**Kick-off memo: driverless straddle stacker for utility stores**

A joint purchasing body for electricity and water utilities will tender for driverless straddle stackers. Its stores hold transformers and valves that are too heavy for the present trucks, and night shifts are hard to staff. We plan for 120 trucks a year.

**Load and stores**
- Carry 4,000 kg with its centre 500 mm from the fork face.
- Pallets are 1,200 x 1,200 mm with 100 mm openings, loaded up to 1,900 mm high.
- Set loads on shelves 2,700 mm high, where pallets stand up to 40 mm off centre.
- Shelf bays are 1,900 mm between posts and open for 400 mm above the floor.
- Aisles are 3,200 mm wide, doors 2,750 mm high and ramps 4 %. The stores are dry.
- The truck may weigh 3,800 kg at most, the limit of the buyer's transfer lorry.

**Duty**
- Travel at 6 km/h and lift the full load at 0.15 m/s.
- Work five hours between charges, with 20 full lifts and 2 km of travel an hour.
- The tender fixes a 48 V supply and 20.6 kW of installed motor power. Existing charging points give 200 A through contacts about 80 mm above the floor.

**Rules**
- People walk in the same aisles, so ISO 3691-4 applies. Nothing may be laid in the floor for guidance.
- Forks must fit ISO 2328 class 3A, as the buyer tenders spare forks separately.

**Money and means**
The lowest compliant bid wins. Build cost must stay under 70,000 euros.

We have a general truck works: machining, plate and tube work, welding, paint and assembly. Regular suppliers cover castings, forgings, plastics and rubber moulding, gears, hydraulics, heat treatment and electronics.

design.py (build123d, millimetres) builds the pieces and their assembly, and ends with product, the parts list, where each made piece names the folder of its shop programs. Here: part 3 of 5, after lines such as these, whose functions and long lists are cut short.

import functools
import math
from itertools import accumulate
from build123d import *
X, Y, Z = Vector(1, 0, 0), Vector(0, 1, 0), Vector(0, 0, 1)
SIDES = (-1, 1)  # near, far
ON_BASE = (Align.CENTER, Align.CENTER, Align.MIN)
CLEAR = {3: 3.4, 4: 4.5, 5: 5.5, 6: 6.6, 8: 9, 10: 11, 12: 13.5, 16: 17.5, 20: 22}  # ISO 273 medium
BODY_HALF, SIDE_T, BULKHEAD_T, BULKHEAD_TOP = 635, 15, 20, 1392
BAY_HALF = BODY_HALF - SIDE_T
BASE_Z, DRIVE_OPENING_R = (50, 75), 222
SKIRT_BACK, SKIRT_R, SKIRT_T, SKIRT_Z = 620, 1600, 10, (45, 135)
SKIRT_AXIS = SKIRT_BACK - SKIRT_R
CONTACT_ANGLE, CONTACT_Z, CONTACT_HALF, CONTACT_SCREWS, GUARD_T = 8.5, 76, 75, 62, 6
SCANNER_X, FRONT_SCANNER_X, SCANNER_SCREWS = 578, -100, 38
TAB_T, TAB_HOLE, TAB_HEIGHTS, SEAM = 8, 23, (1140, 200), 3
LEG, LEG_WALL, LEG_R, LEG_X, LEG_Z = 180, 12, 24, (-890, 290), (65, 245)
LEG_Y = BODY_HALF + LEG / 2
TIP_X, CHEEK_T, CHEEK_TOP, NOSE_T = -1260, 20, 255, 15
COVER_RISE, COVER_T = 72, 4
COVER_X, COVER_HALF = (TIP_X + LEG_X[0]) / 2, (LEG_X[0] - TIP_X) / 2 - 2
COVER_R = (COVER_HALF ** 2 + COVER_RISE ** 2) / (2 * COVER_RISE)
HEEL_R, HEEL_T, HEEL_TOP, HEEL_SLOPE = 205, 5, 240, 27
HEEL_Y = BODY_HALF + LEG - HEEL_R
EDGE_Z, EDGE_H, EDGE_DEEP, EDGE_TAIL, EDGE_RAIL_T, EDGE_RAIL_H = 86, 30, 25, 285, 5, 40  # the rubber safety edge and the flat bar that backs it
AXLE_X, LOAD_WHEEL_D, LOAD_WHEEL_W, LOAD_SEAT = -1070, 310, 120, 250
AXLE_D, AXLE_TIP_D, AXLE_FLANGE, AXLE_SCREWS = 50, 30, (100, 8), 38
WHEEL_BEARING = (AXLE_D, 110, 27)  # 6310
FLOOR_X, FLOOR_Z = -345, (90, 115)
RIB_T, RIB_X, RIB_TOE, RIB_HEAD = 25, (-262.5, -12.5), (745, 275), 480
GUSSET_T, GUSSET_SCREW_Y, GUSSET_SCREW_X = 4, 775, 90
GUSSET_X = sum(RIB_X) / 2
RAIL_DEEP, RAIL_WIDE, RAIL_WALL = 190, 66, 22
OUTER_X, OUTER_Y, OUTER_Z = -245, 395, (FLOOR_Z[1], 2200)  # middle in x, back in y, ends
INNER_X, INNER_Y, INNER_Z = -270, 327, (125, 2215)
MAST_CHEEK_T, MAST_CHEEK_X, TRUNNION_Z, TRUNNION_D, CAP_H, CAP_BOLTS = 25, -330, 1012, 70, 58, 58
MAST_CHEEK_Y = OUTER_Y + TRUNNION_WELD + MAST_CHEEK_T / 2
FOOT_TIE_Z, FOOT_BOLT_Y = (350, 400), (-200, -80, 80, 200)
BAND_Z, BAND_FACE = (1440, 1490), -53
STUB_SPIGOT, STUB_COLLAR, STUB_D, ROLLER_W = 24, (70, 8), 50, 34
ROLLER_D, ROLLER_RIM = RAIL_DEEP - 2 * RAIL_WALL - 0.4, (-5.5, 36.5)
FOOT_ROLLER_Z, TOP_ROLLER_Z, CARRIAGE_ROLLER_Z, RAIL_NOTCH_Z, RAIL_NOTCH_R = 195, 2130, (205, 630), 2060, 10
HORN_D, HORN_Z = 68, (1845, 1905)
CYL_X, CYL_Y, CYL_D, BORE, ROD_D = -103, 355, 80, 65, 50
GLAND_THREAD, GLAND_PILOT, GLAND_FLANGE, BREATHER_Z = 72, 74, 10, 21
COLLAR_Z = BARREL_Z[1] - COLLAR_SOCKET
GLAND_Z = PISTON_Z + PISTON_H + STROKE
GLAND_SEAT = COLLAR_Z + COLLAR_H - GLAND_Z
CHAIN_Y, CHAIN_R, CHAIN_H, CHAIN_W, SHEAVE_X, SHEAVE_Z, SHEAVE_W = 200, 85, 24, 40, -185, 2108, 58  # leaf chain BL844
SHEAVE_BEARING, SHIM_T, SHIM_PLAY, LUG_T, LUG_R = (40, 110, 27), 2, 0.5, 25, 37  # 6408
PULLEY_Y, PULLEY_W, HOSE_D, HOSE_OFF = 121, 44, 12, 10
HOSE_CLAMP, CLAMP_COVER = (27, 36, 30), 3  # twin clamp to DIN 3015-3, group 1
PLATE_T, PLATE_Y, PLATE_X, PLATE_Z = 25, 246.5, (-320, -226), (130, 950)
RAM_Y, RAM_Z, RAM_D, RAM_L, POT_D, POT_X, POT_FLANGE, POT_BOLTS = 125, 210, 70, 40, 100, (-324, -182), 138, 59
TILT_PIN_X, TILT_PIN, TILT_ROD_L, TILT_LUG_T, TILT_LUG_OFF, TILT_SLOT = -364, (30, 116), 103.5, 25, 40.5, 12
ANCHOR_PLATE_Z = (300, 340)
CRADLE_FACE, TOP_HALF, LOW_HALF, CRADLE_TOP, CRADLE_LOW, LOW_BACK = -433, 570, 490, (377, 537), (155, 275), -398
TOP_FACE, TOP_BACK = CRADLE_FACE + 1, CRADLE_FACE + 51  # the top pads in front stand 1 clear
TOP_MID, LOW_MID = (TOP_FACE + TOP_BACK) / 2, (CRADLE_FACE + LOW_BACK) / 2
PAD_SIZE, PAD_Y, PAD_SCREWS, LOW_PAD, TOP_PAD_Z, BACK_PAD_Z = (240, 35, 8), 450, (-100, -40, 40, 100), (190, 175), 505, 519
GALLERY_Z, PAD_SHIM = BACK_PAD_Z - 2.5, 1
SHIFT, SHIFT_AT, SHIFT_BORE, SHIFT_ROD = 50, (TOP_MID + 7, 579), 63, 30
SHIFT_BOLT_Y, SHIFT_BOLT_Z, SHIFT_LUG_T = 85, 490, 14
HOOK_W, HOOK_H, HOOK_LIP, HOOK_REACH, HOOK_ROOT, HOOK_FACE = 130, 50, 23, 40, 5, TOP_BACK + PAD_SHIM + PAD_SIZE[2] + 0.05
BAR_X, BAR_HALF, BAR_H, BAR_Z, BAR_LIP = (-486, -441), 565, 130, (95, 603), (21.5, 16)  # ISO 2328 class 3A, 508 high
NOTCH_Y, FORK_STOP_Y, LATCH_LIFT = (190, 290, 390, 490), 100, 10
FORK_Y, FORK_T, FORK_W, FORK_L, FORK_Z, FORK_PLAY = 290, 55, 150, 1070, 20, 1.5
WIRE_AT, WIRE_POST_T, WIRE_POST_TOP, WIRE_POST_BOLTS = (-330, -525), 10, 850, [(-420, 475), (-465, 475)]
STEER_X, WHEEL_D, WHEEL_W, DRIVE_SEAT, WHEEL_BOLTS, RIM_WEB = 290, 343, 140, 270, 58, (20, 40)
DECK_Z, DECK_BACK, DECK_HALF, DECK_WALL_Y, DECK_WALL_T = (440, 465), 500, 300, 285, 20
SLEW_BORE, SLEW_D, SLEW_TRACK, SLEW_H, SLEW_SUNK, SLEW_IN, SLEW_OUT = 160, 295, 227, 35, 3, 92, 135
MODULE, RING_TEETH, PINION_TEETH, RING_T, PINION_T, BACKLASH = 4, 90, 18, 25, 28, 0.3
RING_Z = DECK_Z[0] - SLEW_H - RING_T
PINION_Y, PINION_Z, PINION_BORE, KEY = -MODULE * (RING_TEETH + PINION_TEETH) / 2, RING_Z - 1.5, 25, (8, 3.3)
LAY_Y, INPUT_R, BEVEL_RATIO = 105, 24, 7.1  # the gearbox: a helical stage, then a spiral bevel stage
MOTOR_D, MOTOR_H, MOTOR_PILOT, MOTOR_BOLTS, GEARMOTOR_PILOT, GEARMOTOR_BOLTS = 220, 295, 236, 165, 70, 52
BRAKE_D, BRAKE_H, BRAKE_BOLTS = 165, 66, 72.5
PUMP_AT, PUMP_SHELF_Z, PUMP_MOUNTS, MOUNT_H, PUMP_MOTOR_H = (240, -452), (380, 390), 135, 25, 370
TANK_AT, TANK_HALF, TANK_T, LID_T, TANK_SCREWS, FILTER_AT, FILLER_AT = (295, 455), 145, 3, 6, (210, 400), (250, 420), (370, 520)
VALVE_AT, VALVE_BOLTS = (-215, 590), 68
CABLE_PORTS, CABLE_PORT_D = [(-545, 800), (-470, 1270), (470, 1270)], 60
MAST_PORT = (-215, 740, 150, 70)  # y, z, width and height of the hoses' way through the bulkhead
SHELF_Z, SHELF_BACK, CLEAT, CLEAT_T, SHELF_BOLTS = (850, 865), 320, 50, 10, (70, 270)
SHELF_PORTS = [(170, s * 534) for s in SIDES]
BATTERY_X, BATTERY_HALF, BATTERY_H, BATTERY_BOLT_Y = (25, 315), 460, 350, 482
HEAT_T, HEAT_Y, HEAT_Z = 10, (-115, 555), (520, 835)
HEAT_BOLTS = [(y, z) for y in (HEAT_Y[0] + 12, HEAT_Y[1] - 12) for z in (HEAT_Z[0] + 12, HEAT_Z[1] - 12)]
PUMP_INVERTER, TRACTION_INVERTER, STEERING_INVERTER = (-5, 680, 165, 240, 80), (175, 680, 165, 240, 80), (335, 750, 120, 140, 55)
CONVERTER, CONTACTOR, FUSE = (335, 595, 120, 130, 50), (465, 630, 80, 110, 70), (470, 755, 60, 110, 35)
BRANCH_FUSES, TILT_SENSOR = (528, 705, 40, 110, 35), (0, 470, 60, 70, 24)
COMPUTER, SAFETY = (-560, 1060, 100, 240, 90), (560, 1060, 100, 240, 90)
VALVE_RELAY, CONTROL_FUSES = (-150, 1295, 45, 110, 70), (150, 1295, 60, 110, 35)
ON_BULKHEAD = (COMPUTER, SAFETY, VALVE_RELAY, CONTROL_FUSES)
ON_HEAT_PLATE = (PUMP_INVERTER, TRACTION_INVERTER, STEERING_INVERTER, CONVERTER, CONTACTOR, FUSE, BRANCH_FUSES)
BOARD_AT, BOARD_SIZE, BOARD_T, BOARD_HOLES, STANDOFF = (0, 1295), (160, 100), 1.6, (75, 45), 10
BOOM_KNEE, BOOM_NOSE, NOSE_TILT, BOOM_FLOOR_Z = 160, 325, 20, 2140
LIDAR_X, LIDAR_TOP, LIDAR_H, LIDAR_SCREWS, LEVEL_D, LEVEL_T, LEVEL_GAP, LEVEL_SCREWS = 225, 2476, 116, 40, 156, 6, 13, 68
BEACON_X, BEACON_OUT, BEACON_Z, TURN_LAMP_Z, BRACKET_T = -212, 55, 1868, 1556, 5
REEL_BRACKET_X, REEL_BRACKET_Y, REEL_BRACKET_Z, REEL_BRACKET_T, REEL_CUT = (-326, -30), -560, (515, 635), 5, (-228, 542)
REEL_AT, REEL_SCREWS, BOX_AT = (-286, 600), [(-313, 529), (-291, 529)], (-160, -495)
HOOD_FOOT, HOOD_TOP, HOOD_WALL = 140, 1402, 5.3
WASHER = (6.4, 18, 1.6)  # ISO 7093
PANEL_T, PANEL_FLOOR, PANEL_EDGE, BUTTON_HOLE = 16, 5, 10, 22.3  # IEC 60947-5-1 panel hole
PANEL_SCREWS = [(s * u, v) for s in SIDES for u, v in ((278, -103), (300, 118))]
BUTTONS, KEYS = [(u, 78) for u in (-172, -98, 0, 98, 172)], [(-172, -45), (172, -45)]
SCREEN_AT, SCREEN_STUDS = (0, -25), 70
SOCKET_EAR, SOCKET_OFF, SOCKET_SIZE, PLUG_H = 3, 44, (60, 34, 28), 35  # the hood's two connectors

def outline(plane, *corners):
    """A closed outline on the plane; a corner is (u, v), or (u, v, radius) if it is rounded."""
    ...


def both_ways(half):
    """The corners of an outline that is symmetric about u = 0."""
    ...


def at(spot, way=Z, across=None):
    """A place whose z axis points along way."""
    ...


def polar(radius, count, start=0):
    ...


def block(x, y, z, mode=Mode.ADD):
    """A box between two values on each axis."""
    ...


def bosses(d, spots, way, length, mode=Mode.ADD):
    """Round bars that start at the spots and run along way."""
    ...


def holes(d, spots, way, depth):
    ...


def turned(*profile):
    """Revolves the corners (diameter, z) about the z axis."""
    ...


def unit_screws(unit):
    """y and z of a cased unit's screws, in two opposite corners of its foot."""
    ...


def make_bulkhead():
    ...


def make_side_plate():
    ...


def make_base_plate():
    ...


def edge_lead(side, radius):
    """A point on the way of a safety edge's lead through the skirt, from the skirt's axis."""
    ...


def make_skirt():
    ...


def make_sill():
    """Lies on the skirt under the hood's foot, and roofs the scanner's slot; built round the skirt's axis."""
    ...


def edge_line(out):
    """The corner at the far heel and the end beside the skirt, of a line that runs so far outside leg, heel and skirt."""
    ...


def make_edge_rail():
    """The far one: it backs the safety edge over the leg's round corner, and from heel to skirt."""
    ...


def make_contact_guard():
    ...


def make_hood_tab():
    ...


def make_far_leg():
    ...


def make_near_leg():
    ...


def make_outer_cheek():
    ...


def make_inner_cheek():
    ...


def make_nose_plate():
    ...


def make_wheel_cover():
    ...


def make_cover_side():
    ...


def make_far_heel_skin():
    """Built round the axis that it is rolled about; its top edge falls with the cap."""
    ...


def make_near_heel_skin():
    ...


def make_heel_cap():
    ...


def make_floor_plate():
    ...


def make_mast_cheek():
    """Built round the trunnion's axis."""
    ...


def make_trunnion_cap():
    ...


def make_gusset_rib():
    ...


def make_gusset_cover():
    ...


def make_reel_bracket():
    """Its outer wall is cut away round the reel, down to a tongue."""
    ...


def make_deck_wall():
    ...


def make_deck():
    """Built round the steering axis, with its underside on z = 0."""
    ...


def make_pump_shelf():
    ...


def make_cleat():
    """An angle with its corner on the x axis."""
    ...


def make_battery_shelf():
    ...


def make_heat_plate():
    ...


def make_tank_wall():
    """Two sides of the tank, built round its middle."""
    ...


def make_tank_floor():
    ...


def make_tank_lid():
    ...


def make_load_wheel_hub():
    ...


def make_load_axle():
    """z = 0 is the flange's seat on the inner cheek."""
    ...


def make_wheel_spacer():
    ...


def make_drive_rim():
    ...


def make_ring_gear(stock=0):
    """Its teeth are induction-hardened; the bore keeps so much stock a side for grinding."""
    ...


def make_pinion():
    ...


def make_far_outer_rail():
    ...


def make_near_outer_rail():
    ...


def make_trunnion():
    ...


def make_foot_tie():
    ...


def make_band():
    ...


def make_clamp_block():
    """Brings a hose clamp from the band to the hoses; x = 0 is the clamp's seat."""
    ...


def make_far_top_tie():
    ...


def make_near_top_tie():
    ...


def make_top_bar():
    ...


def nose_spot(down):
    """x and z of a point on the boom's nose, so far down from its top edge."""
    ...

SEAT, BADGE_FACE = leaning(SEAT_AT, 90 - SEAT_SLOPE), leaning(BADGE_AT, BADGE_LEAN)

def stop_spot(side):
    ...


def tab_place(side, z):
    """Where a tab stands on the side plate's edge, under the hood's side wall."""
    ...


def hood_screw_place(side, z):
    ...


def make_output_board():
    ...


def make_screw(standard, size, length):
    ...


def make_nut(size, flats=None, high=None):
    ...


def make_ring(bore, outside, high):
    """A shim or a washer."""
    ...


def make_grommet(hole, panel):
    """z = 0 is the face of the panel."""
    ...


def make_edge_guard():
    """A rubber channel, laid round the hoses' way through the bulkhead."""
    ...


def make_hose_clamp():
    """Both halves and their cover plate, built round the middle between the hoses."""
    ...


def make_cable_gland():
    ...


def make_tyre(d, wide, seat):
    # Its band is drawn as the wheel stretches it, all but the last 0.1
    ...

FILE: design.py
def make_roller_hub():
    """The inner ring of a combined mast roller, with the thrust cap that meets the rail's web."""
    with BuildPart() as hub:
        turned((STUB_D, 1), (STUB_D + 2, 0), (72, 0), (72, ROLLER_W), (40, ROLLER_W + 3.7), (0, ROLLER_W + 3.7), (0, ROLLER_W - 3), (STUB_D, ROLLER_W - 3))
    return hub.part


def make_roller_tyre():
    """Its rim is as wide as the track, and is dished over the stub's weld."""
    near, far = ROLLER_RIM
    with BuildPart() as tyre:
        turned((72.1, 1), (96, 1), (110, near), (ROLLER_D, near, 2), (ROLLER_D, far, 2), (110, far), (96, ROLLER_W - 1), (72.1, ROLLER_W - 1))
    return tyre.part


def make_chain_anchor():
    """Clevis and threaded shank; z = 0 is the upper nut's seat."""
    with BuildPart() as anchor:
        bosses(20, [(0, 0, 28)], -Z, 112)
        block((-14, 14), (-25, 25), (28, 62))
        fillet(anchor.edges().filter_by(Axis.Y), 5)
        bosses(10, [(0, -28, 48)], Y, 56)
    return anchor.part


def make_safety_edge():
    """The far one, cut to length; its whole back is bonded to the leg's nose and the edge rail."""
    start, side = BODY_HALF + 10, BODY_HALF + LEG + EDGE_RAIL_T
    back, face = edge_line(EDGE_RAIL_T), edge_line(EDGE_RAIL_T + EDGE_DEEP)
    with BuildPart() as edge:
        extrude(outline(Plane.XY, (TIP_X, start), (TIP_X, side), *back, *face[::-1], (TIP_X - EDGE_DEEP, side + EDGE_DEEP, EDGE_DEEP), (TIP_X - EDGE_DEEP, start)), EDGE_H / 2, both=True)
        fillet(edge.edges().filter_by(Axis.X).group_by(Axis.Y)[-1], 12)
    return edge.part


# ---------------------------------------------------------------- drive unit, pump and valves


def make_gearbox_case():
    """Built round the steering axis on the floor."""
    axle, roof = WHEEL_D / 2, WHEEL_D + 3
    with BuildPart() as case:
        turned((0, roof), (280, roof), (300, RING_Z - 8), (300, RING_Z), (SLEW_BORE - 0.05, RING_Z), (SLEW_BORE - 0.05, RING_Z + 42), (0, RING_Z + 42))
        bosses(176, [(0, LAY_Y, roof)], Z, 26)  # the helical stage
        extrude(outline(Plane.XZ.offset(-74), *both_ways([(80, roof + 2), (112, axle), (95, 76, 70)])), -64)
        with Locations(at((0, 137, axle), Y)):
            Cone(92, 70, 50, align=ON_BASE)
        bosses(22, [(0, 180, axle - 45), (40, 130, 300)], Y, 14)  # drain and fill plugs
        holes(70.2, [(0, 74, axle)], Y, 74)
        holes(171, [(0, 81.5, axle)], Y, 11.5)
        holes(25, [(0, LAY_Y, axle + 54)], Z, 130)
        holes(2 * (LAY_Y - INPUT_R) + 1, [(0, LAY_Y, roof + 2.9)], Z, 13.2)
        holes(2 * INPUT_R + 0.2, [(0, 0, roof + 2.9)], Z, 13.2)
        holes(44.2, [(0, 0, roof + 2.9)], Z, 80)
        holes(10, [(x, y, RING_Z) for x, y in polar(SLEW_IN, 8)], -Z, 15)
    return case.part


def make_gearbox_output():
    """Wheel flange, shaft and crown wheel."""
    # The gearbox's gears are drawn as plain discs
    face = RIM_WEB[1]
    with BuildPart() as flange:
        turned((0, face - 12), (78, face - 12), (79.95, face - 11), (79.95, face), (150, face), (150, face + 30), (70, face + 30), (70, 81.6), (170, 81.6), (170, 92.8), (70, 92.8), (70, 147.9), (0, 147.9))
        holes(12, [(x, y, face) for x, y in polar(WHEEL_BOLTS, 6)], Z, 30)
    return flange.part


def make_gearbox_lay_shaft():
    foot = WHEEL_D + 6
    with BuildPart() as shaft:
        turned((0, WHEEL_D / 2 + 55), (24, WHEEL_D / 2 + 55), (24, foot), (2 * (LAY_Y - INPUT_R) - 0.4, foot), (2 * (LAY_Y - INPUT_R) - 0.4, foot + 13), (0, foot + 13))
    return shaft.part


def make_gearbox_input():
    with BuildPart() as sleeve:
        bosses(2 * INPUT_R, [(0, 0, WHEEL_D + 6)], Z, 13)
        bosses(44, [(0, 0, WHEEL_D + 6)], Z, 93)
        with BuildSketch(Plane.XY.offset(RING_Z + 20)):
            RegularPolygon(13.05, 6, major_radius=False)  # the spline is drawn as a hexagon
        extrude(amount=50, mode=Mode.SUBTRACT)
    return sleeve.part


def make_slewing_outer_ring():
    with BuildPart() as ring:
        turned((SLEW_TRACK + 0.4, 0), (SLEW_D - 0.18, 0), (SLEW_D - 0.18, SLEW_H - 1), (SLEW_D - 2, SLEW_H), (SLEW_TRACK + 0.4, SLEW_H), (SLEW_TRACK + 0.4, 24), (SLEW_TRACK + 16.4, 16), (SLEW_TRACK + 0.4, 8))
        holes(10, [(x, y, 0) for x, y in polar(SLEW_OUT, 8, 22.5)], Z, SLEW_H)
    return ring.part


def make_slewing_inner_ring():
    with BuildPart() as ring:  # the row of balls is drawn as a ridge
        turned((SLEW_BORE, 0), (SLEW_TRACK, 0), (SLEW_TRACK, 8 + SLEW_SUNK), (SLEW_TRACK + 16, 16 + SLEW_SUNK), (SLEW_TRACK, 24 + SLEW_SUNK), (SLEW_TRACK, SLEW_H), (SLEW_BORE, SLEW_H))
        holes(CLEAR[10], [(x, y, 0) for x, y in polar(SLEW_IN, 8)], Z, SLEW_H)
    return ring.part


def make_motor_stator(high, ears, pilot):
    """An upright induction motor without its top shield; z = 0 is its flange."""
    with BuildPart() as stator:
        turned((0, -8), (pilot - 0.05, -8), (pilot - 0.05, 0), (250, 0), (250, 16), (MOTOR_D, 24), (MOTOR_D, high - 70), (0, high - 70))
        with BuildSketch():
            with PolarLocations(ears - 25, 4, 45):
                SlotCenterToCenter(50, 34)
        extrude(amount=16)
        holes(CLEAR[10], [(x, y, 0) for x, y in polar(ears, 4, 45)], Z, 16)
        bosses(7, [(x, y, 16) for x, y in polar(MOTOR_D / 2 + 3, 4)], Z, high - 86)  # tie rods
        holes(131, [(0, 0, 30)], Z, high)
        holes(35.1, [(0, 0, -8)], Z, 40)
    return stator.part


def make_motor_shield():
    """The slotted top shield with the terminal board and the brake's face."""
    with BuildPart() as shield:
        turned((35.1, 0), (MOTOR_D + 14, 0), (MOTOR_D + 14, 12), (MOTOR_D + 4, 14), (MOTOR_D - 4, 70, 6), (35.1, 70))
        with Locations((0, 0, 38)):
            with PolarLocations(MOTOR_D / 2, 20, 9):
                Box(24, 14, 40, mode=Mode.SUBTRACT)
        block((MOTOR_D / 2 - 16, MOTOR_D / 2 + 14), (-52, 52), (14, 56))  # terminal board
        holes(8, [(x, y, 70) for x, y in polar(BRAKE_BOLTS, 3, 60)], -Z, 20)
    return shield.part


def make_motor_rotor(high, below, above):
    with BuildPart() as rotor:
        turned((0, -10), (35, -10), (35, 30.1), (130, 30.1), (130, high - 70.1), (35, high - 70.1), (35, high - 1), (0, high - 1))
        with BuildSketch(Plane.XY.offset(-below)):
            RegularPolygon(13, 6, major_radius=False)
        extrude(amount=below + high + above)
    return rotor.part


def make_brake_body():
    with BuildPart() as body:
        turned((49, 11.1), (BRAKE_D, 11.1), (BRAKE_D, 21), (BRAKE_D - 6, 21), (BRAKE_D - 6, 22), (BRAKE_D, 22), (BRAKE_D, BRAKE_H, 2), (49, BRAKE_H))
        bosses(13, [(x, y, 0) for x, y in polar(BRAKE_BOLTS, 3, 60)], Z, 12)
        holes(8.4, [(x, y, 0) for x, y in polar(BRAKE_BOLTS, 3, 60)], Z, BRAKE_H)
    return body.part


def make_brake_disc():
    with BuildPart() as disc:
        turned((0, 0.05), (130, 0.05), (130, 11.05), (48, 11.05), (48, 30), (0, 30))
        with BuildSketch():
            RegularPolygon(13.05, 6, major_radius=False)
        extrude(amount=30, mode=Mode.SUBTRACT)
    return disc.part


def make_gearmotor_case():
    with BuildPart() as case:
        turned((0, -20), (GEARMOTOR_PILOT - 0.05, -20), (GEARMOTOR_PILOT - 0.05, 0), (84, 0), (84, 110), (112, 118), (112, 150), (106, 150), (106, 240), (112, 240), (112, 280, 8), (60, 280), (60, 305, 5), (0, 305))
        with BuildSketch():
            RectangleRounded(96, 96, 11)
        extrude(amount=12)
        holes(CLEAR[8], [(x, y, 0) for x, y in polar(GEARMOTOR_BOLTS, 4, 45)], Z, 12)
        holes(16, [(x, y, 110) for x, y in polar(GEARMOTOR_BOLTS, 4, 45)], Z, 200)
        holes(32.1, [(0, 0, -20)], Z, 60)
    return case.part


def make_gearmotor_shaft():
    seat = PINION_Z + PINION_T - DECK_Z[1]
    with BuildPart() as shaft:
        turned((0, seat - PINION_T + 1), (PINION_BORE - 1.5, seat - PINION_T + 1), (PINION_BORE - 0.02, seat - PINION_T + 2), (PINION_BORE - 0.02, seat), (32, seat), (32, 39.9), (0, 39.9))
        block((0, PINION_BORE / 2 + 3), (-3.99, 3.99), (seat - PINION_T + 3, seat - 1))  # its key
        holes(8, [(0, 0, seat - PINION_T)], Z, 24)
    return shaft.part


def make_gear_pump():
    """z = 0 is the face that is bolted to its motor."""
    with BuildPart() as pump:
        extrude(outline(Plane.XY.offset(-18), *both_ways([(62, -45, 25), (62, 45, 25)])), 18)
        extrude(outline(Plane.XY.offset(-125), *both_ways([(45, -52, 18), (45, 52, 18)])), 107)
        bosses(38, [(-45, 22, -75), (-45, -22, -75)], -X, 20)  # suction and pressure unions
        holes(36, [(0, 0, 0)], -Z, 26)
    return pump.part


def make_rubber_mount():
    with BuildPart() as mount:
        bosses(40, [(0, 0, 0)], Z, MOUNT_H)
        bosses(10, [(0, 0, 0)], -Z, 10)
        holes(10, [(0, 0, MOUNT_H)], -Z, 16)
    return mount.part


def make_filter():
    with BuildPart() as unit:
        turned((0, -220), (90, -220, 10), (90, 0), (100, 0), (100, 70), (108, 70), (108, 85, 10), (0, 85))
        with BuildSketch():
            SlotCenterToCenter(124, 22)
        extrude(amount=10)
        holes(CLEAR[6], [(s * 62, 0, 0) for s in SIDES], Z, 10)
        bosses(36, [(s * 21, -40, 40) for s in SIDES], -Y, 25)  # return and suction unions
    return unit.part


def make_filler():
    with BuildPart() as unit:
        turned((0, -70), (40, -70), (40, 0), (80, 0), (80, 4), (40, 4), (40, 30), (50, 30), (50, 60, 8), (0, 60))
        holes(CLEAR[6], [(s * 33, 0, 0) for s in SIDES], Z, 4)
    return unit.part


def make_valve_block():
    """x = 0 is its back."""
    with BuildPart() as valves:
        block((0, 70), (-80, 80), (-50, 50))
        bosses(32, [(70, y, z) for y in (-34, 0, 34) for z in (-22, 22)], X, 50)  # solenoid coils
        bosses(22, [(35, VALVE_BOLTS, 50)], Z, 45)  # the sensor of the lift's pressure, which weighs the load
        holes(CLEAR[8], [(0, s * VALVE_BOLTS, 0) for s in SIDES], X, 70)
    return valves.part


def make_manifold():
    with BuildPart() as manifold:
        block((-25, 25), (-150, 150), (0, 40))
        holes(CLEAR[8], [(0, s * 60, 0) for s in SIDES], Z, 40)
    return manifold.part


def make_union():
    """A 24 degree cone union on an M16 stud; the hose leaves along +z."""
    with BuildPart() as union:
        bosses(16, [(0, 0, -12)], Z, 32)
        with BuildSketch():
            RegularPolygon(11, 6, major_radius=False)
        extrude(amount=14)
        holes(8, [(0, 0, -12)], Z, 32)
    return union.part


def make_shift_barrel():
    """Built round its axis, which is y; its lugs hang behind the cradle's top bar."""
    drop, back, bolt, half = CRADLE_TOP[1] - SHIFT_AT[1], TOP_BACK - SHIFT_AT[0], SHIFT_BOLT_Z - SHIFT_AT[1], SHIFT_BOLT_Y + 20
    with BuildPart() as barrel:
        bosses(SHIFT_BORE + 10, [(0, -half, 0)], Y, 2 * half)
        block((-20, back), (-half, half), (drop, 0))
        for s in SIDES:
            block((back, back + SHIFT_LUG_T), (s * (half - 40), s * half), (bolt - 22, 0))
        holes(SHIFT_ROD + 0.1, [(0, -half, 0)], Y, 2 * half)
        holes(SHIFT_BORE + 0.1, [(0, -SHIFT - 12, 0)], Y, 2 * SHIFT + 24)
        holes(CLEAR[16], [(back, s * SHIFT_BOLT_Y, bolt) for s in SIDES], X, SHIFT_LUG_T)
    return barrel.part


def make_shift_rod():
    """It pushes the upper hooks."""
    half = PAD_Y - HOOK_W / 2 - 0.5
    with BuildPart() as rod:
        bosses(SHIFT_ROD, [(0, -half, 0)], Y, 2 * half)
        bosses(SHIFT_BORE, [(0, -12, 0)], Y, 24)  # piston
    return rod.part


def make_latch_sleeve():
    """An index plunger's threaded sleeve; z = 0 is its seat."""
    # The spring in it isn't drawn
    with BuildPart() as sleeve:
        turned((10.1, -24), (16, -24), (16, 0), (21, 0), (21, 8), (10.1, 8), (10.1, LATCH_LIFT - 17), (12.6, LATCH_LIFT - 17), (12.6, -20), (10.1, -20))
    return sleeve.part


def make_latch_pin():
    with BuildPart() as pin:
        turned((0, -45), (9, -45), (10, -44), (10, -20), (12.5, -20), (12.5, -17), (10, -17), (10, 16), (30, 20), (30, 30, 4), (0, 30))
    return pin.part


# ---------------------------------------------------------------- electrics, sensors and lamps


def make_battery():
    with BuildPart() as battery:
        block(BATTERY_X, (-BATTERY_HALF, BATTERY_HALF), (0, BATTERY_H))
        fillet(battery.edges().filter_by(Axis.Z), 8)
        block((BATTERY_X[0] + 20, BATTERY_X[1] - 20), (-BATTERY_BOLT_Y - 16, BATTERY_BOLT_Y + 16), (0, 8))
        holes(CLEAR[10], [(x, s * BATTERY_BOLT_Y, 0) for x in SHELF_BOLTS for s in SIDES], Z, 8)
        block((BATTERY_X[1], BATTERY_X[1] + 30), (250, 440), (60, 120))  # power, charging and CAN sockets
        for s in SIDES:  # lifting eyes
            eye = Plane((sum(BATTERY_X) / 2, s * (BATTERY_HALF - 20), BATTERY_H), x_dir=X, z_dir=-Y)
            extrude(outline(eye, *both_ways([(35, 0), (20, 42, 15)])), 4, both=True)
            holes(22, [eye.from_local_coords((0, 20, -4))], -Y, 8)
    return battery.part


def make_cased_unit(unit):
    """An inverter, controller or switch on its foot; x = 0 is the foot's back."""
    y, z, wide, high, deep = unit
    with BuildPart() as case:
        block((6, deep), (-wide / 2, wide / 2), (17 - high / 2, high / 2 - 17))
        fillet(case.edges().filter_by(Axis.X), 6)
        block((0, 6), (-wide / 2, wide / 2), (-high / 2, high / 2))
        block((deep, deep + 10), (10 - wide / 2, wide / 2 - 10), (-high / 5, high / 5))  # terminals and plugs
        holes(CLEAR[6], [(0, v - y, w - z) for v, w in unit_screws(unit)], X, 6)
    return case.part


def make_standoff():
    with BuildPart() as standoff:
        add(make_nut(3, high=STANDOFF))
        bosses(3, [(0, 0, 2)], -Z, 8)
    return standoff.part


def make_charging_contact():
    """x = 0 is its back."""
    with BuildPart() as contact:
        block((0, 12), (-CONTACT_HALF, CONTACT_HALF), (-30, 52))
        block((12, 48), (-54, 54), (-30, 40))
        holes(CLEAR[6], [(0, s * CONTACT_SCREWS, 0) for s in SIDES], X, 12)
    return contact.part


def make_contact_brush(wide, high):
    with BuildPart() as brush:
        extrude(outline(Plane.YZ, *both_ways([(wide / 2, -high / 2, high / 4), (wide / 2, high / 2, high / 4)])), 10)
    return brush.part


def make_floor_scanner():
    with BuildPart() as scanner:
        block((-30, 30), (-30, 30), (0, 26))
        fillet(scanner.edges().filter_by(Axis.Z), 6)
        block((-10, 10), (-45, 45), (0, 5))
        holes(CLEAR[5], [(0, s * SCANNER_SCREWS, 0) for s in SIDES], Z, 5)
    return scanner.part


def make_scanner_optics():
    with BuildPart() as optics:
        turned((0, 0), (56, 0), (48, 32, 4), (0, 32))
    return optics.part


def make_lidar_base():
    with BuildPart() as base:
        with BuildSketch():
            RectangleRounded(106, 106, 34)
        extrude(amount=40)
        turned((0, 40), (104, 40), (96, 56, 6), (70, 60), (0, 60))
        holes(5, [(x, y, 0) for x, y in polar(LIDAR_SCREWS, 4, 45)], Z, 12)
    return base.part


def make_lidar_window():
    with BuildPart() as window:
        bosses(68, [(0, 0, 60)], Z, LIDAR_H - 67)
    return window.part


def make_lidar_cap():
    with BuildPart() as cap:
        turned((0, LIDAR_H - 7), (82, LIDAR_H - 7), (82, LIDAR_H, 3), (0, LIDAR_H))
    return cap.part


def make_obstacle_scanner():
    """Lies on the visor, with z away from the boom and y up along its nose."""
    with BuildPart() as scanner:
        block((-50, 50), (-12, 12), (0, 6))
        extrude(outline(Plane.XZ.offset(45), *both_ways([(34, 0), (40, 100, 36)])), -88)
        with Locations(at((0, -45, 58), -Y)):
            Cone(40, 34, 30, align=ON_BASE)
        bosses(82, [(0, -75, 58)], -Y, 10)
        holes(CLEAR[6], [(s * 42, 0, 0) for s in SIDES], Z, 6)
        holes(11, [(s * 42, 0, 6)  for s in SIDES], Z, 110)
    return scanner.part

def stud(size, length):
    bosses(size, [(0, 0, 0)], -Z, length)


def make_spot_lamp():
    """Hangs from its stud; z points down in the truck."""
    with BuildPart() as lamp:
        stud(8, 8)
        bosses(22, [(0, 0, 0)], Z, 50)
        with BuildSketch(SPOT_FACE):
            SlotOverall(140, 62)
        extrude(amount=-62)
    return lamp.part


SPOT_FACE = Plane((58, 0, 92), x_dir=Y, z_dir=(math.cos(math.radians(30)), 0, math.sin(math.radians(30))))


def make_spot_lens():
    with BuildPart() as lens:
        with BuildSketch(SPOT_FACE):
            SlotOverall(128, 50)
        extrude(amount=3)
        with Locations(SPOT_FACE.offset(3)):
            with GridLocations(66, 0, 2, 1):
                Cone(22, 14, 6, align=ON_BASE)
    return lens.part


def make_spot_stirrup():
    """Holds the lamp by its ends."""
    with BuildPart() as stirrup:
        extrude(outline(Plane.XZ, (-16, 26), (16, 26), (48, 74, 10), (22, 91, 10)), 73, both=True)
        block((-20, 60), (-70, 70), (29, 100), Mode.SUBTRACT)
        holes(22, [(0, 0, 26)], Z, 3)
    return stirrup.part


LINE_FACE = (Vector(0, -8, 84), Vector(0, -30, 50))  # the line lamp's face, which looks down and outward


def make_line_lamp():
    """z points out from its arm, and y up."""
    with BuildPart() as lamp:
        stud(8, 16)
        extrude(outline(Plane.YZ, (-30, 0, 4), (14, 0), (14, 78, 4), *[(spot.Y, spot.Z, 4) for spot in LINE_FACE]), 80, both=True)
        with Locations((0, 24, 36)):
            with GridLocations(12.6, 0, 13, 1):
                Box(4, 22, 68)
    return lamp.part


def make_line_lens():
    top, foot = LINE_FACE
    with BuildPart() as lens:
        with BuildSketch(Plane((top + foot) / 2, x_dir=X, z_dir=X.cross(top - foot))):
            RectangleRounded(150, 30, 6)
        extrude(amount=5)
    return lens.part


def make_beacon_base():
    with BuildPart() as base:
        stud(8, 14)
        turned((0, 0), (84, 0), (84, 8), (78, 12), (78, 34), (0, 34))
    return base.part


def make_beacon_lens():
    with BuildPart() as lens:
        turned((0, 34), (80, 34), (80, 50), (76, 52), (72, 138, 16), (0, 138))
    return lens.part


def make_turn_lamp():
    with BuildPart() as lamp:
        block((-26, 26), (-38, 38), (6, 90))
        fillet(lamp.edges(), 16)
        bosses(24, [(0, 0, 0)], Z, 8)
        stud(8, 14)
    return lamp.part


def make_aerial():
    with BuildPart() as aerial:
        turned((0, -10), (8, -10), (8, 0), (22, 0), (20, 14), (9, 24), (6, 60), (3, 64), (2.5, 250), (0, 250))
    return aerial.part


def make_mast_switch():
    """Hangs on its stem, with z down in the truck, and sees the inner mast's upper tie while the mast is down."""
    with BuildPart() as switch:
        block((-15, 15), (-17, 17), (85, 160))
        fillet(switch.edges().filter_by(Axis.Z), 4)
        turned((0, -14), (12, -14), (12, 0), (20, 0), (20, 8), (12, 8), (12, 66), (20, 68), (20, 85), (0, 85))
    return switch.part


def make_wire_reel():
    """Draw-wire encoder; y = 0 lies on the bracket's inner face."""
    (x, z), ((front, foot), (back, _)) = REEL_AT, REEL_SCREWS
    with BuildPart() as reel:
        bosses(108, [(x, 0, z)], Y, 55)
        fillet(reel.edges().filter_by(GeomType.CIRCLE), 6)
        bosses(46, [(x, 55, z)], Y, 40)
        block((front - 10, back + 10), (0, 10), (foot - 11, z))
        extrude(outline(Plane.XZ, (front, foot + 16), (back + 9, foot + 16), (back + 9, z, 20), (WIRE_AT[0] + 9, z + 52, 4), (WIRE_AT[0] - 7, z + 44, 4), (front, z - 5, 20)), 5, dir=-Y)  # the arm of the wire's guide
        bosses(18, [(WIRE_AT[0], WIRE_AT[1] - REEL_BRACKET_Y - REEL_BRACKET_T, z)], Z, 52)
        holes(6, [(u, 0, v) for u, v in REEL_SCREWS], Y, 10)
    return reel.part


def make_junction_box():
    with BuildPart() as box:
        block((-46, 46), (-42, 42), (0, 24))
        fillet(box.edges().filter_by(Axis.Z), 8)
        extrude(outline(Plane.XZ, (-42, 24), (46, 24), (46, 125, 4), (0, 125, 4), (0, 95), (-42, 95, 4)), 34, both=True)
        block((-63, 63), (-42, 42), (0, 6))
        holes(CLEAR[5], [(s * 55, 0, 0) for s in SIDES], Z, 6)
    return box.part


def make_camera():
    with BuildPart() as camera:
        turned((0, -12), (8, -12), (8, 0), (60, 0), (60, 48, 24), (0, 48))
    return camera.part


def make_pallet_switch():
    """Hangs from its stud, and sees the pallet's middle block once it stands at the forks' heels."""
    with BuildPart() as switch:
        block((-18, 18), (-10, 10), (0, 36))
        fillet(switch.edges().filter_by(Axis.Z), 3)
        stud(8, 12)
    return switch.part


def make_panel_device(kind):
    """A 22 mm push button, stop button or key switch; z = 0 is the panel's face."""
    with BuildPart() as device:
        turned((0, -38), (19, -38), (19, -18), (22, -18), (22, 0), (29, 0), (29, 9, 2), (0, 9))
        if kind == "stop":
            turned((0, 9), (18, 9), (18, 20), (40, 20), (40, 34, 9), (0, 34))
        elif kind == "key":
            bosses(20, [(0, 0, 9)], Z, 9)
            block((-2, 2), (-11, 11), (18, 38))
        else:
            turned((0, 9), (23, 9), (23, 17, 3), (0, 17))
    return device.part


def make_screen():
    with BuildPart() as screen:
        extrude(outline(Plane.XY, *both_ways([(100, -58, 10), (100, 58, 10)])), 12)
        extrude(outline(Plane.XY.offset(11), *both_ways([(84, -46, 2), (84, 46, 2)])), 1, mode=Mode.SUBTRACT)
        bosses(5, [(s * SCREEN_STUDS, 0, 0) for s in SIDES], -Z, 12)
        bosses(16, [(0, 0, 0)], -Z, 20)  # its socket
    return screen.part


def make_hood_socket():
    """Gathers the leads of the hood's devices; z = 0 is the back of its ear."""
    long, wide, high = SOCKET_SIZE
    with BuildPart() as socket:
        block((-10, SOCKET_OFF), (-10, 10), (0, SOCKET_EAR))
        with Locations((SOCKET_OFF, 0, 0)):
            Box(long, wide, high, align=ON_BASE)
        holes(CLEAR[6], [(0, 0, 0)], Z, SOCKET_EAR)
        add(make_hood_plug(), mode=Mode.SUBTRACT)
    return socket.part


def make_hood_plug():
    """Its nose is keyed by one cut corner."""
    long, wide, high = SOCKET_SIZE
    face, x, y = Plane((SOCKET_OFF, 0, high)), long / 2 - 4, wide / 2 - 4
    with BuildPart() as hood_plug:
        with BuildSketch(face):
            RectangleRounded(long, wide, 5)
        extrude(amount=PLUG_H)
        extrude(outline(face, (-x, -y), (x, -y), (x, y - 6), (x - 6, y), (-x, y)), 12, dir=-Z)
    return hood_plug.part


# ---------------------------------------------------------------- places

TURN = {-1: Rot(0, 0, 180), 1: Rot(0, 0, 0)}  # turns a far piece round for the near side
FLIP = {-1: Rot(180, 0, 0), 1: Rot(0, 0, 0)}  # or turns it over
AXLE_Z, BAY_X = LOAD_WHEEL_D / 2, BULKHEAD_T + HEAT_T
CONTACT = Pos(SKIRT_AXIS, 0, CONTACT_Z) * Rot(0, 0, CONTACT_ANGLE) * Pos(SKIRT_R, 0, 0)
NOSE = at((nose_spot(65)[0], 0, nose_spot(65)[1]), (math.cos(math.radians(NOSE_TILT)), 0, -math.sin(math.radians(NOSE_TILT))), Y)
ON_PANEL = SEAT.location * Pos(0, 0, 0.1)
STEER, WHEEL = Pos(STEER_X, 0, 0), at((STEER_X, 0, WHEEL_D / 2), Y, X)
MOTOR, PUMP = Pos(STEER_X, 0, DECK_Z[1]) * Rot(0, 0, 90), Pos(*PUMP_AT, PUMP_SHELF_Z[1] + MOUNT_H) * Rot(0, 0, 90)
GEARMOTOR, LID_Z = Pos(STEER_X, PINION_Y, DECK_Z[1]), DECK_Z[1] + LID_T
FRONT_RUN, REAR_RUN = SHEAVE_X - CHAIN_R, SHEAVE_X + CHAIN_R
# Mast rollers: where the stub stands, the way it points, and the body that carries it
ROLLERS = [*[((INNER_X, s * (OUTER_Y - RAIL_WALL), TOP_ROLLER_Z), -s * Y, "frame") for s in SIDES], *[((OUTER_X, s * INNER_Y, FOOT_ROLLER_Z), s * Y, "inner mast") for s in SIDES],
           *[((INNER_X, s * (PLATE_Y + PLATE_T / 2), z), s * Y, "carriage") for z in CARRIAGE_ROLLER_Z for s in SIDES]]
ROLLER_SEATS = [at(Vector(spot) + way * STUB_COLLAR[1], way) for spot, way, _ in ROLLERS]
WHEEL_SEATS = [at((AXLE_X, s * LEG_Y + a * LOAD_WHEEL_W / 2, AXLE_Z), -a * Y) for s in SIDES for a in SIDES]
SHEAVE_SEATS = [at((SHEAVE_X, s * CHAIN_Y + a * SHEAVE_W / 2, SHEAVE_Z), -a * Y) for s in SIDES for a in SIDES]
ANCHORS = [*[((REAR_RUN, s * CHAIN_Y), HORN_Z) for s in SIDES], *[((FRONT_RUN, s * CHAIN_Y), ANCHOR_PLATE_Z) for s in SIDES]]
BACK_PAD_SEATS = [at((TOP_BACK, s * PAD_Y, BACK_PAD_Z), X, Y) for s in SIDES]
PADS = [*[at((TOP_MID, s * PAD_Y, CRADLE_TOP[1]), Z, Y) for s in SIDES], *[at((x, s * y, z), -X, Y) for x, y, z in ((CRADLE_FACE, *LOW_PAD), (TOP_FACE, PAD_Y, TOP_PAD_Z)) for s in SIDES],
        *[seat * Pos(0, 0, PAD_SHIM) for seat in BACK_PAD_SEATS]]
TILT_PISTONS = [at((TILT_PIN_X, s * RAM_Y, RAM_Z), -X, Y) for s in SIDES]
TILT_CYLINDERS = [at((POT_X[0], s * RAM_Y, RAM_Z), -X, Z) for s in SIDES]
COLLARS = [Pos(CYL_X, s * CYL_Y, COLLAR_Z) * Rot(0, 0, -90 * s) for s in SIDES]
GLAND_FACES = [*[Pos(CYL_X, s * CYL_Y, GLAND_Z + GLAND_SEAT + GLAND_FLANGE) for s in SIDES], *TILT_CYLINDERS]
SCANNERS = [Pos(SCANNER_X, 0, BASE_Z[1]), Pos(FRONT_SCANNER_X, 0, FLOOR_Z[1]) * TURN[-1]]
LATCHES = [Pos(BAR_X[0] + BAR_LIP[0] / 2, s * FORK_Y, BAR_Z[1] + 36) for s in SIDES]
LAMP_SEATS = [(s, z) for z in (BEACON_Z, TURN_LAMP_Z) for s in SIDES]
PANEL_DEVICES = [ON_PANEL * Pos(u, v, PANEL_FLOOR) for u, v in BUTTONS + KEYS]
WASHER_SEATS = [*[hood_screw_place(s, z) for s in SIDES for z in TAB_HEIGHTS], *[ON_PANEL * at((u, v, z), way) for z, way in ((PANEL_T, Z), (-HOOD_WALL - 0.2, -Z)) for u, v in PANEL_SCREWS]]
STOPS = [at(*stop_spot(s), X) for s in SIDES]
# Under the panel's two lower nuts
HOOD_SOCKETS = [ON_PANEL * at((u, v, -HOOD_WALL - 0.2 - WASHER[2]), -Z, -s * X) for s, (u, v) in zip(SIDES, PANEL_SCREWS[::2])]
BOARD_SPOTS = [(BOARD_AT[0] + a * BOARD_HOLES[0], BOARD_AT[1] + b * BOARD_HOLES[1]) for a in SIDES for b in SIDES]


def copies(piece, places):
    return [place * piece for place in places]


def screws(standard, size, length, spots, way):
    """Screws whose heads stand toward way."""
    return copies(make_screw(standard, size, length), [at(spot, way) for spot in spots])


def bearing_rings(bearing):
    """Inner and outer ring."""
    # The row of balls is drawn as a ridge
    bore, outside, wide = bearing
    split = (bore + outside) / 2 - 12
    ridge = lambda d: [(d, wide), (d, wide / 2 + 6), (d + 20, wide / 2), (d, wide / 2 - 6), (d, 0)]
    with BuildPart() as inner:
        turned((bore + 2, 0), (bore, 1), (bore, wide - 1), (bore + 2, wide), *ridge(split))
    with BuildPart() as outer:
        turned((outside - 2, 0), (outside, 1), (outside, wide - 1), (outside - 2, wide), *ridge(split + 0.1))
    return inner.part, outer.part


if __name__ == "__main__":
    wheel_inner, wheel_outer = bearing_rings(WHEEL_BEARING)
    sheave_inner, sheave_outer = bearing_rings(SHEAVE_BEARING)
    button, stop_button = make_panel_device("button"), make_panel_device("stop")
    assembly = Compound(children=[
        Location() * make_bulkhead(),  # Bulkhead-1
        *copies(make_side_plate(), [Pos(0, s * (BODY_HALF - SIDE_T / 2), 0) for s in SIDES]),  # Side plate
        Location() * make_base_plate(),  # Base plate-1
        Pos(SKIRT_AXIS, 0, 0) * make_skirt(),  # Skirt-1
        Pos(SKIRT_AXIS, 0, SKIRT_Z[1]) * make_sill(),  # Sill-1
        *copies(make_cable_gland(), [Pos(SKIRT_AXIS, 0, 0) * at(edge_lead(s, SKIRT_R - SKIRT_T - 0.03), edge_lead(s, 0) - edge_lead(s, 1), Z) for s in SIDES]),  # Cable gland
        CONTACT * make_contact_guard(),  # Contact guard-1
        *copies(make_hood_tab(), [tab_place(s, z) for s in SIDES for z in TAB_HEIGHTS]),  # Hood tab
        Pos(0, -LEG_Y, sum(LEG_Z) / 2) * make_near_leg(),  # Near leg-1
        Pos(0, LEG_Y, sum(LEG_Z) / 2) * make_far_leg(),  # Far leg-1
        *copies(make_outer_cheek(), [Pos(AXLE_X, s * (BODY_HALF + LEG - CHEEK_T / 2), AXLE_Z) for s in SIDES]),  # Outer cheek
        *copies(make_inner_cheek(), [Pos(AXLE_X, s * (BODY_HALF + CHEEK_T / 2), AXLE_Z) for s in SIDES]),  # Inner cheek
        *copies(make_nose_plate(), [Pos(TIP_X, s * LEG_Y, LEG_Z[0]) for s in SIDES]),  # Nose plate
        *copies(make_wheel_cover(), [Pos(COVER_X, s * LEG_Y, CHEEK_TOP + COVER_RISE - COVER_R) for s in SIDES]),  # Wheel cover
        *copies(make_cover_side(), [Pos(COVER_X, s * (LEG_Y + a * (LEG - COVER_T) / 2), CHEEK_TOP) for s in SIDES for a in SIDES]),  # Cover side
        Pos(LEG_X[1], -HEEL_Y, 0) * make_near_heel_skin(),  # Near heel skin-1
        Pos(LEG_X[1], HEEL_Y, 0) * make_far_heel_skin(),  # Far heel skin-1
        *copies(make_heel_cap(), [Pos(LEG_X[1], s * HEEL_Y, HEEL_TOP) * Rot(0, HEEL_SLOPE, 0) * Pos(0, 0, HEEL_T / 2) * FLIP[s] for s in SIDES]),  # Heel cap
        *copies(make_edge_rail(), [Pos(0, 0, EDGE_Z) * FLIP[s] for s in SIDES]),  # Edge rail
        *copies(make_safety_edge(), [Pos(0, 0, EDGE_Z) * FLIP[s] for s in SIDES]),  # Safety edge
        Location() * make_floor_plate(),  # Floor plate-1
        *copies(make_mast_cheek(), [Pos(OUTER_X, s * MAST_CHEEK_Y, TRUNNION_Z) for s in SIDES]),  # Mast cheek
        *copies(make_trunnion_cap(), [Pos(OUTER_X, s * MAST_CHEEK_Y, TRUNNION_Z) for s in SIDES]),  # Trunnion cap
        *screws("ISO4762", 12, 80, [(OUTER_X + a * CAP_BOLTS, s * MAST_CHEEK_Y, TRUNNION_Z + CAP_H) for s in SIDES for a in SIDES], Z),  # Cap bolt
        *copies(make_gusset_rib(), [Pos(x, 0, 0) * TURN[s] for s in SIDES for x in RIB_X]),  # Gusset rib
        *copies(make_gusset_cover(), [Pos(GUSSET_X, 0, 0) * TURN[s] for s in SIDES]),  # Gusset cover
        *screws("ISO4017", 8, 16, [(GUSSET_X + a * GUSSET_SCREW_X, s * GUSSET_SCREW_Y, LEG_Z[1] + GUSSET_T) for s in SIDES for a in SIDES], Z),  # Gusset screw
        Location() * make_reel_bracket(),  # Reel bracket-1
        *copies(make_deck_wall(), [Pos(0, s * DECK_WALL_Y, 0) for s in SIDES]),  # Deck wall
        Pos(STEER_X, 0, DECK_Z[0]) * make_deck(),  # Deck-1
        Location() * make_pump_shelf(),  # Pump shelf-1
        *copies(make_cleat(), [Pos((BULKHEAD_T + SHELF_BACK) / 2, s * BAY_HALF, SHELF_Z[0]) * TURN[-s] for s in SIDES]),  # Cleat
        # load wheels
        *copies(make_load_wheel_hub(), [at((AXLE_X, s * LEG_Y, AXLE_Z), Y) for s in SIDES]),  # Load wheel hub
        *copies(make_tyre(LOAD_WHEEL_D, LOAD_WHEEL_W, LOAD_SEAT), [at((AXLE_X, s * LEG_Y, AXLE_Z), Y) for s in SIDES]),  # Load tyre
        *copies(wheel_inner, WHEEL_SEATS),  # Wheel bearing inner ring
        *copies(wheel_outer, WHEEL_SEATS),  # Wheel bearing outer ring
        *copies(make_wheel_spacer(), [seat * Rot(180, 0, 0) for seat in WHEEL_SEATS]),  # Wheel spacer
        *copies(make_load_axle(), [at((AXLE_X, s * BODY_HALF, AXLE_Z), s * Y, X) for s in SIDES]),  # Load axle
        *[screw for s in SIDES for screw in screws("ISO10642", 8, 25, [(AXLE_X + a * AXLE_SCREWS, s * (BODY_HALF - AXLE_FLANGE[1]), AXLE_Z) for a in SIDES], -s * Y)],  # Axle screw
        # drive and steering
        STEER * make_gearbox_case(),  # Gearbox case-1
        STEER * make_gearbox_input(),  # Gearbox input-1
        Pos(STEER_X, LAY_Y, 0) * make_gearbox_lay_shaft(),  # Gearbox lay shaft-1
        WHEEL * make_gearbox_output(),  # Gearbox output-1
        WHEEL * make_drive_rim(),  # Drive rim-1
        WHEEL * make_tyre(WHEEL_D, WHEEL_W, DRIVE_SEAT),  # Drive tyre-1
        *copies(make_screw("ISO4017", 12, 45), [WHEEL * at((x, y, RIM_WEB[0]), -Z) for x, y in polar(WHEEL_BOLTS, 6)]),  # Wheel bolt
        Pos(STEER_X, 0, RING_Z) * make_ring_gear(),  # Ring gear-1
        Pos(STEER_X, 0, RING_Z + RING_T) * make_slewing_inner_ring(),  # Slewing inner ring-1
        Pos(STEER_X, 0, RING_Z + RING_T + SLEW_SUNK) * make_slewing_outer_ring(),  # Slewing outer ring-1
        *screws("ISO4762", 10, 70, [(STEER_X + x, y, DECK_Z[0]) for x, y in polar(SLEW_IN, 8)], Z),  # Ring gear screw
        *screws("ISO4762", 10, 45, [(STEER_X + x, y, DECK_Z[1]) for x, y in polar(SLEW_OUT, 8, 22.5)], Z),  # Slewing screw
        MOTOR * make_motor_stator(MOTOR_H, MOTOR_BOLTS, MOTOR_PILOT),  # Traction stator-1
        MOTOR * Pos(0, 0, MOTOR_H - 70) * make_motor_shield(),  # Traction shield-1
        MOTOR * Rot(0, 0, -90) * make_motor_rotor(MOTOR_H, 62, 30),  # Traction rotor-1
        *screws("ISO4762", 10, 35, [(STEER_X + x, y, DECK_Z[1] + 16) for x, y in polar(MOTOR_BOLTS, 4, 45)], Z),  # Motor screw
        MOTOR * Pos(0, 0, MOTOR_H) * make_brake_body(),  # Brake body-1
        Pos(STEER_X, 0, DECK_Z[1] + MOTOR_H) * make_brake_disc(),  # Brake disc-1
        *copies(make_screw("ISO4017", 8, 80), [MOTOR * Pos(x, y, MOTOR_H + BRAKE_H) for x, y in polar(BRAKE_BOLTS, 3, 60)]),  # Brake screw
        GEARMOTOR * make_gearmotor_case(),  # Steering gearmotor case-1
        GEARMOTOR * Rot(0, 0, 90) * make_gearmotor_shaft(),  # Steering gearmotor shaft-1
        Pos(STEER_X, PINION_Y, PINION_Z) * Rot(0, 0, 90) * make_pinion(),  # Pinion-1
        at((STEER_X, PINION_Y, PINION_Z), -Z) * make_ring(8.4, 32, 5),  # Pinion washer-1
        *screws("ISO4017", 8, 25, [(STEER_X, PINION_Y, PINION_Z - 5)], -Z),  # Pinion screw
        *screws("ISO4762", 8, 30, [(STEER_X + x, PINION_Y + y, DECK_Z[1] + 12) for x, y in polar(GEARMOTOR_BOLTS, 4, 45)], Z),  # Gearmotor screw
        # hydraulic supply
        *copies(make_rubber_mount(), [Pos(PUMP_AT[0] + x, PUMP_AT[1] + y, PUMP_SHELF_Z[1]) for x, y in polar(PUMP_MOUNTS, 4, 45)]),  # Rubber mount
        PUMP * make_motor_stator(PUMP_MOTOR_H, PUMP_MOUNTS, 130),  # Pump stator-1
        PUMP * Pos(0, 0, PUMP_MOTOR_H - 70) * make_motor_shield(),  # Pump shield-1
        PUMP * make_motor_rotor(PUMP_MOTOR_H, 30, -1),  # Pump rotor-1
        PUMP * Pos(0, 0, -8) * Rot(0, 0, -90) * make_gear_pump(),  # Gear pump-1
        *copies(make_screw("ISO4762", 10, 30), [PUMP * Pos(x, y, 16) for x, y in polar(PUMP_MOUNTS, 4, 45)]),  # Mount screw
        *copies(make_tank_wall(), [Pos(*TANK_AT) * TURN[s] for s in SIDES]),  # Tank wall
        Pos(*TANK_AT, BASE_Z[1]) * make_tank_floor(),  # Tank floor-1
        Pos(0, 0, DECK_Z[1]) * make_tank_lid(),  # Tank lid-1
        *screws("ISO4762", 8, 20, [(x, DECK_WALL_Y, LID_Z) for x in TANK_SCREWS], Z),  # Tank screw
        Pos(*FILTER_AT, LID_Z) * make_filter(),  # Oil filter-1
        Pos(*FILLER_AT, LID_Z) * make_filler(),  # Filler cap-1
        *screws("ISO4762", 6, 16, [(FILTER_AT[0] + s * 62, FILTER_AT[1], LID_Z + 10) for s in SIDES] + [(FILLER_AT[0] + s * 33, FILLER_AT[1], LID_Z + 4) for s in SIDES], Z),  # Lid screw
        Pos(BULKHEAD_T, *VALVE_AT) * make_valve_block(),  # Valve block-1
        *screws("ISO4762", 8, 85, [(BULKHEAD_T + 70, VALVE_AT[0] + s * VALVE_BOLTS, VALVE_AT[1]) for s in SIDES], X),  # Valve screw
        # power and control
        Pos(BULKHEAD_T, 0, 0) * make_heat_plate(),  # Heat plate-1
        *screws("ISO4762", 8, 25, [(BAY_X, y, z) for y, z in HEAT_BOLTS], X),  # Heat plate screw
        Pos(BAY_X, *PUMP_INVERTER[:2]) * make_cased_unit(PUMP_INVERTER),  # Pump inverter-1
        Pos(BAY_X, *TRACTION_INVERTER[:2]) * make_cased_unit(TRACTION_INVERTER),  # Traction inverter-1
        Pos(BAY_X, *STEERING_INVERTER[:2]) * make_cased_unit(STEERING_INVERTER),  # Steering inverter-1
        Pos(BAY_X, *CONVERTER[:2]) * make_cased_unit(CONVERTER),  # Converter-1
        Pos(BAY_X, *CONTACTOR[:2]) * make_cased_unit(CONTACTOR),  # Contactor-1
        Pos(BAY_X, *FUSE[:2]) * make_cased_unit(FUSE),  # Main fuse-1
        Pos(BAY_X, *BRANCH_FUSES[:2]) * make_cased_unit(BRANCH_FUSES),  # Branch fuses-1
        *screws("ISO4762", 6, 14, [(BAY_X + 6, y, z) for unit in ON_HEAT_PLATE for y, z in unit_screws(unit)], X),  # Inverter screw
        Pos(BULKHEAD_T, *COMPUTER[:2]) * make_cased_unit(COMPUTER),  # Navigation computer-1
        Pos(BULKHEAD_T, *SAFETY[:2]) * make_cased_unit(SAFETY),  # Safety controller-1
        Pos(BULKHEAD_T, *VALVE_RELAY[:2]) * make_cased_unit(VALVE_RELAY),  # Valve relay-1
        Pos(BULKHEAD_T, *CONTROL_FUSES[:2]) * make_cased_unit(CONTROL_FUSES),  # Control fuses-1
        *screws("ISO4762", 6, 16, [(BULKHEAD_T + 6, y, z) for unit in ON_BULKHEAD for y, z in unit_screws(unit)], X),  # Controller screw
        *copies(make_standoff(), [at((BULKHEAD_T, y, z), X) for y, z in BOARD_SPOTS]),  # Standoff
        at((BULKHEAD_T + STANDOFF, *BOARD_AT), X, Y) * make_output_board(),  # Output board-1
        *screws("ISO4762", 3, 6, [(BULKHEAD_T + STANDOFF + BOARD_T, y, z) for y, z in BOARD_SPOTS], X),  # Board screw
        *copies(make_grommet(CABLE_PORT_D, BULKHEAD_T), [at((0, y, z), X) for y, z in CABLE_PORTS]),  # Grommet
        *copies(make_grommet(CABLE_PORT_D, SHELF_Z[1] - SHELF_Z[0]), [Pos(x, y, SHELF_Z[0]) for x, y in SHELF_PORTS]),  # Shelf grommet
        at((0, *MAST_PORT[:2]), X, Y) * make_edge_guard(),  # Edge guard-1
        Location() * make_battery_shelf(),  # Battery shelf-1
        *screws("ISO4762", 8, 25, [(x, s * (BAY_HALF - 30), SHELF_Z[1]) for x in SHELF_BOLTS for s in SIDES], Z),  # Shelf screw
        Pos(0, 0, SHELF_Z[1]) * make_battery(),  # Battery-1
        *screws("ISO4017", 10, 20, [(x, s * BATTERY_BOLT_Y, SHELF_Z[1] + 8) for x in SHELF_BOLTS for s in SIDES], Z),  # Battery bolt
        CONTACT * Pos(GUARD_T, 0, 0) * make_charging_contact(),  # Charging contact-1
        *copies(make_contact_brush(34, 40), [CONTACT * Pos(GUARD_T + 48, s * 33, 5) for s in SIDES]),  # Contact brush
        *copies(make_contact_brush(20, 14), [CONTACT * Pos(GUARD_T + 48, 0, 5 + s * 13) for s in SIDES]),  # Pilot contact
        *copies(make_screw("ISO4762", 6, 18), [CONTACT * at((GUARD_T + 12, s * CONTACT_SCREWS, 0), X) for s in SIDES]),  # Contact screw
        *copies(make_floor_scanner(), SCANNERS),  # Floor scanner
        *copies(make_scanner_optics(), [place * Pos(0, 0, 26) for place in SCANNERS]),  # Scanner optics
        *copies(make_screw("ISO4762", 5, 14), [place * Pos(0, s * SCANNER_SCREWS, 5) for place in SCANNERS for s in SIDES]),  # Scanner screw
        # outer mast
        Pos(OUTER_X, -OUTER_Y, 0) * make_near_outer_rail(),  # Near outer rail-1
        Pos(OUTER_X, OUTER_Y, 0) * make_far_outer_rail(),  # Far outer rail-1
        *copies(make_trunnion(), [at((OUTER_X, s * OUTER_Y, TRUNNION_Z), s * Y) for s in SIDES]),  # Trunnion
        Pos(0, 0, FOOT_TIE_Z[0]) * make_foot_tie(),  # Foot tie-1
        *screws("ISO4017", 16, 50, [(BULKHEAD_T, y, sum(FOOT_TIE_Z) / 2) for y in FOOT_BOLT_Y], X),  # Foot bolt
        Pos(0, 0, BAND_Z[0]) * make_band(),  # Band-1
        *copies(make_clamp_block(), [Pos(REAR_RUN + HOSE_CLAMP[0] / 2, s * PULLEY_Y, sum(BAND_Z) / 2) for s in SIDES]),  # Clamp block
        *copies(make_hose_clamp(), [Pos(REAR_RUN, s * PULLEY_Y, sum(BAND_Z) / 2) for s in SIDES]),  # Hose clamp
        *screws("ISO4762", 6, 40, [(REAR_RUN - HOSE_CLAMP[0] / 2 - CLAMP_COVER, s * PULLEY_Y, sum(BAND_Z) / 2) for s in SIDES], -X),  # Clamp screw
        Location() * make_near_top_tie(),  # Near top tie-1
        Location() * make_far_top_tie(),  # Far top tie-1
        Location() * make_top_bar(),  # Top bar-1
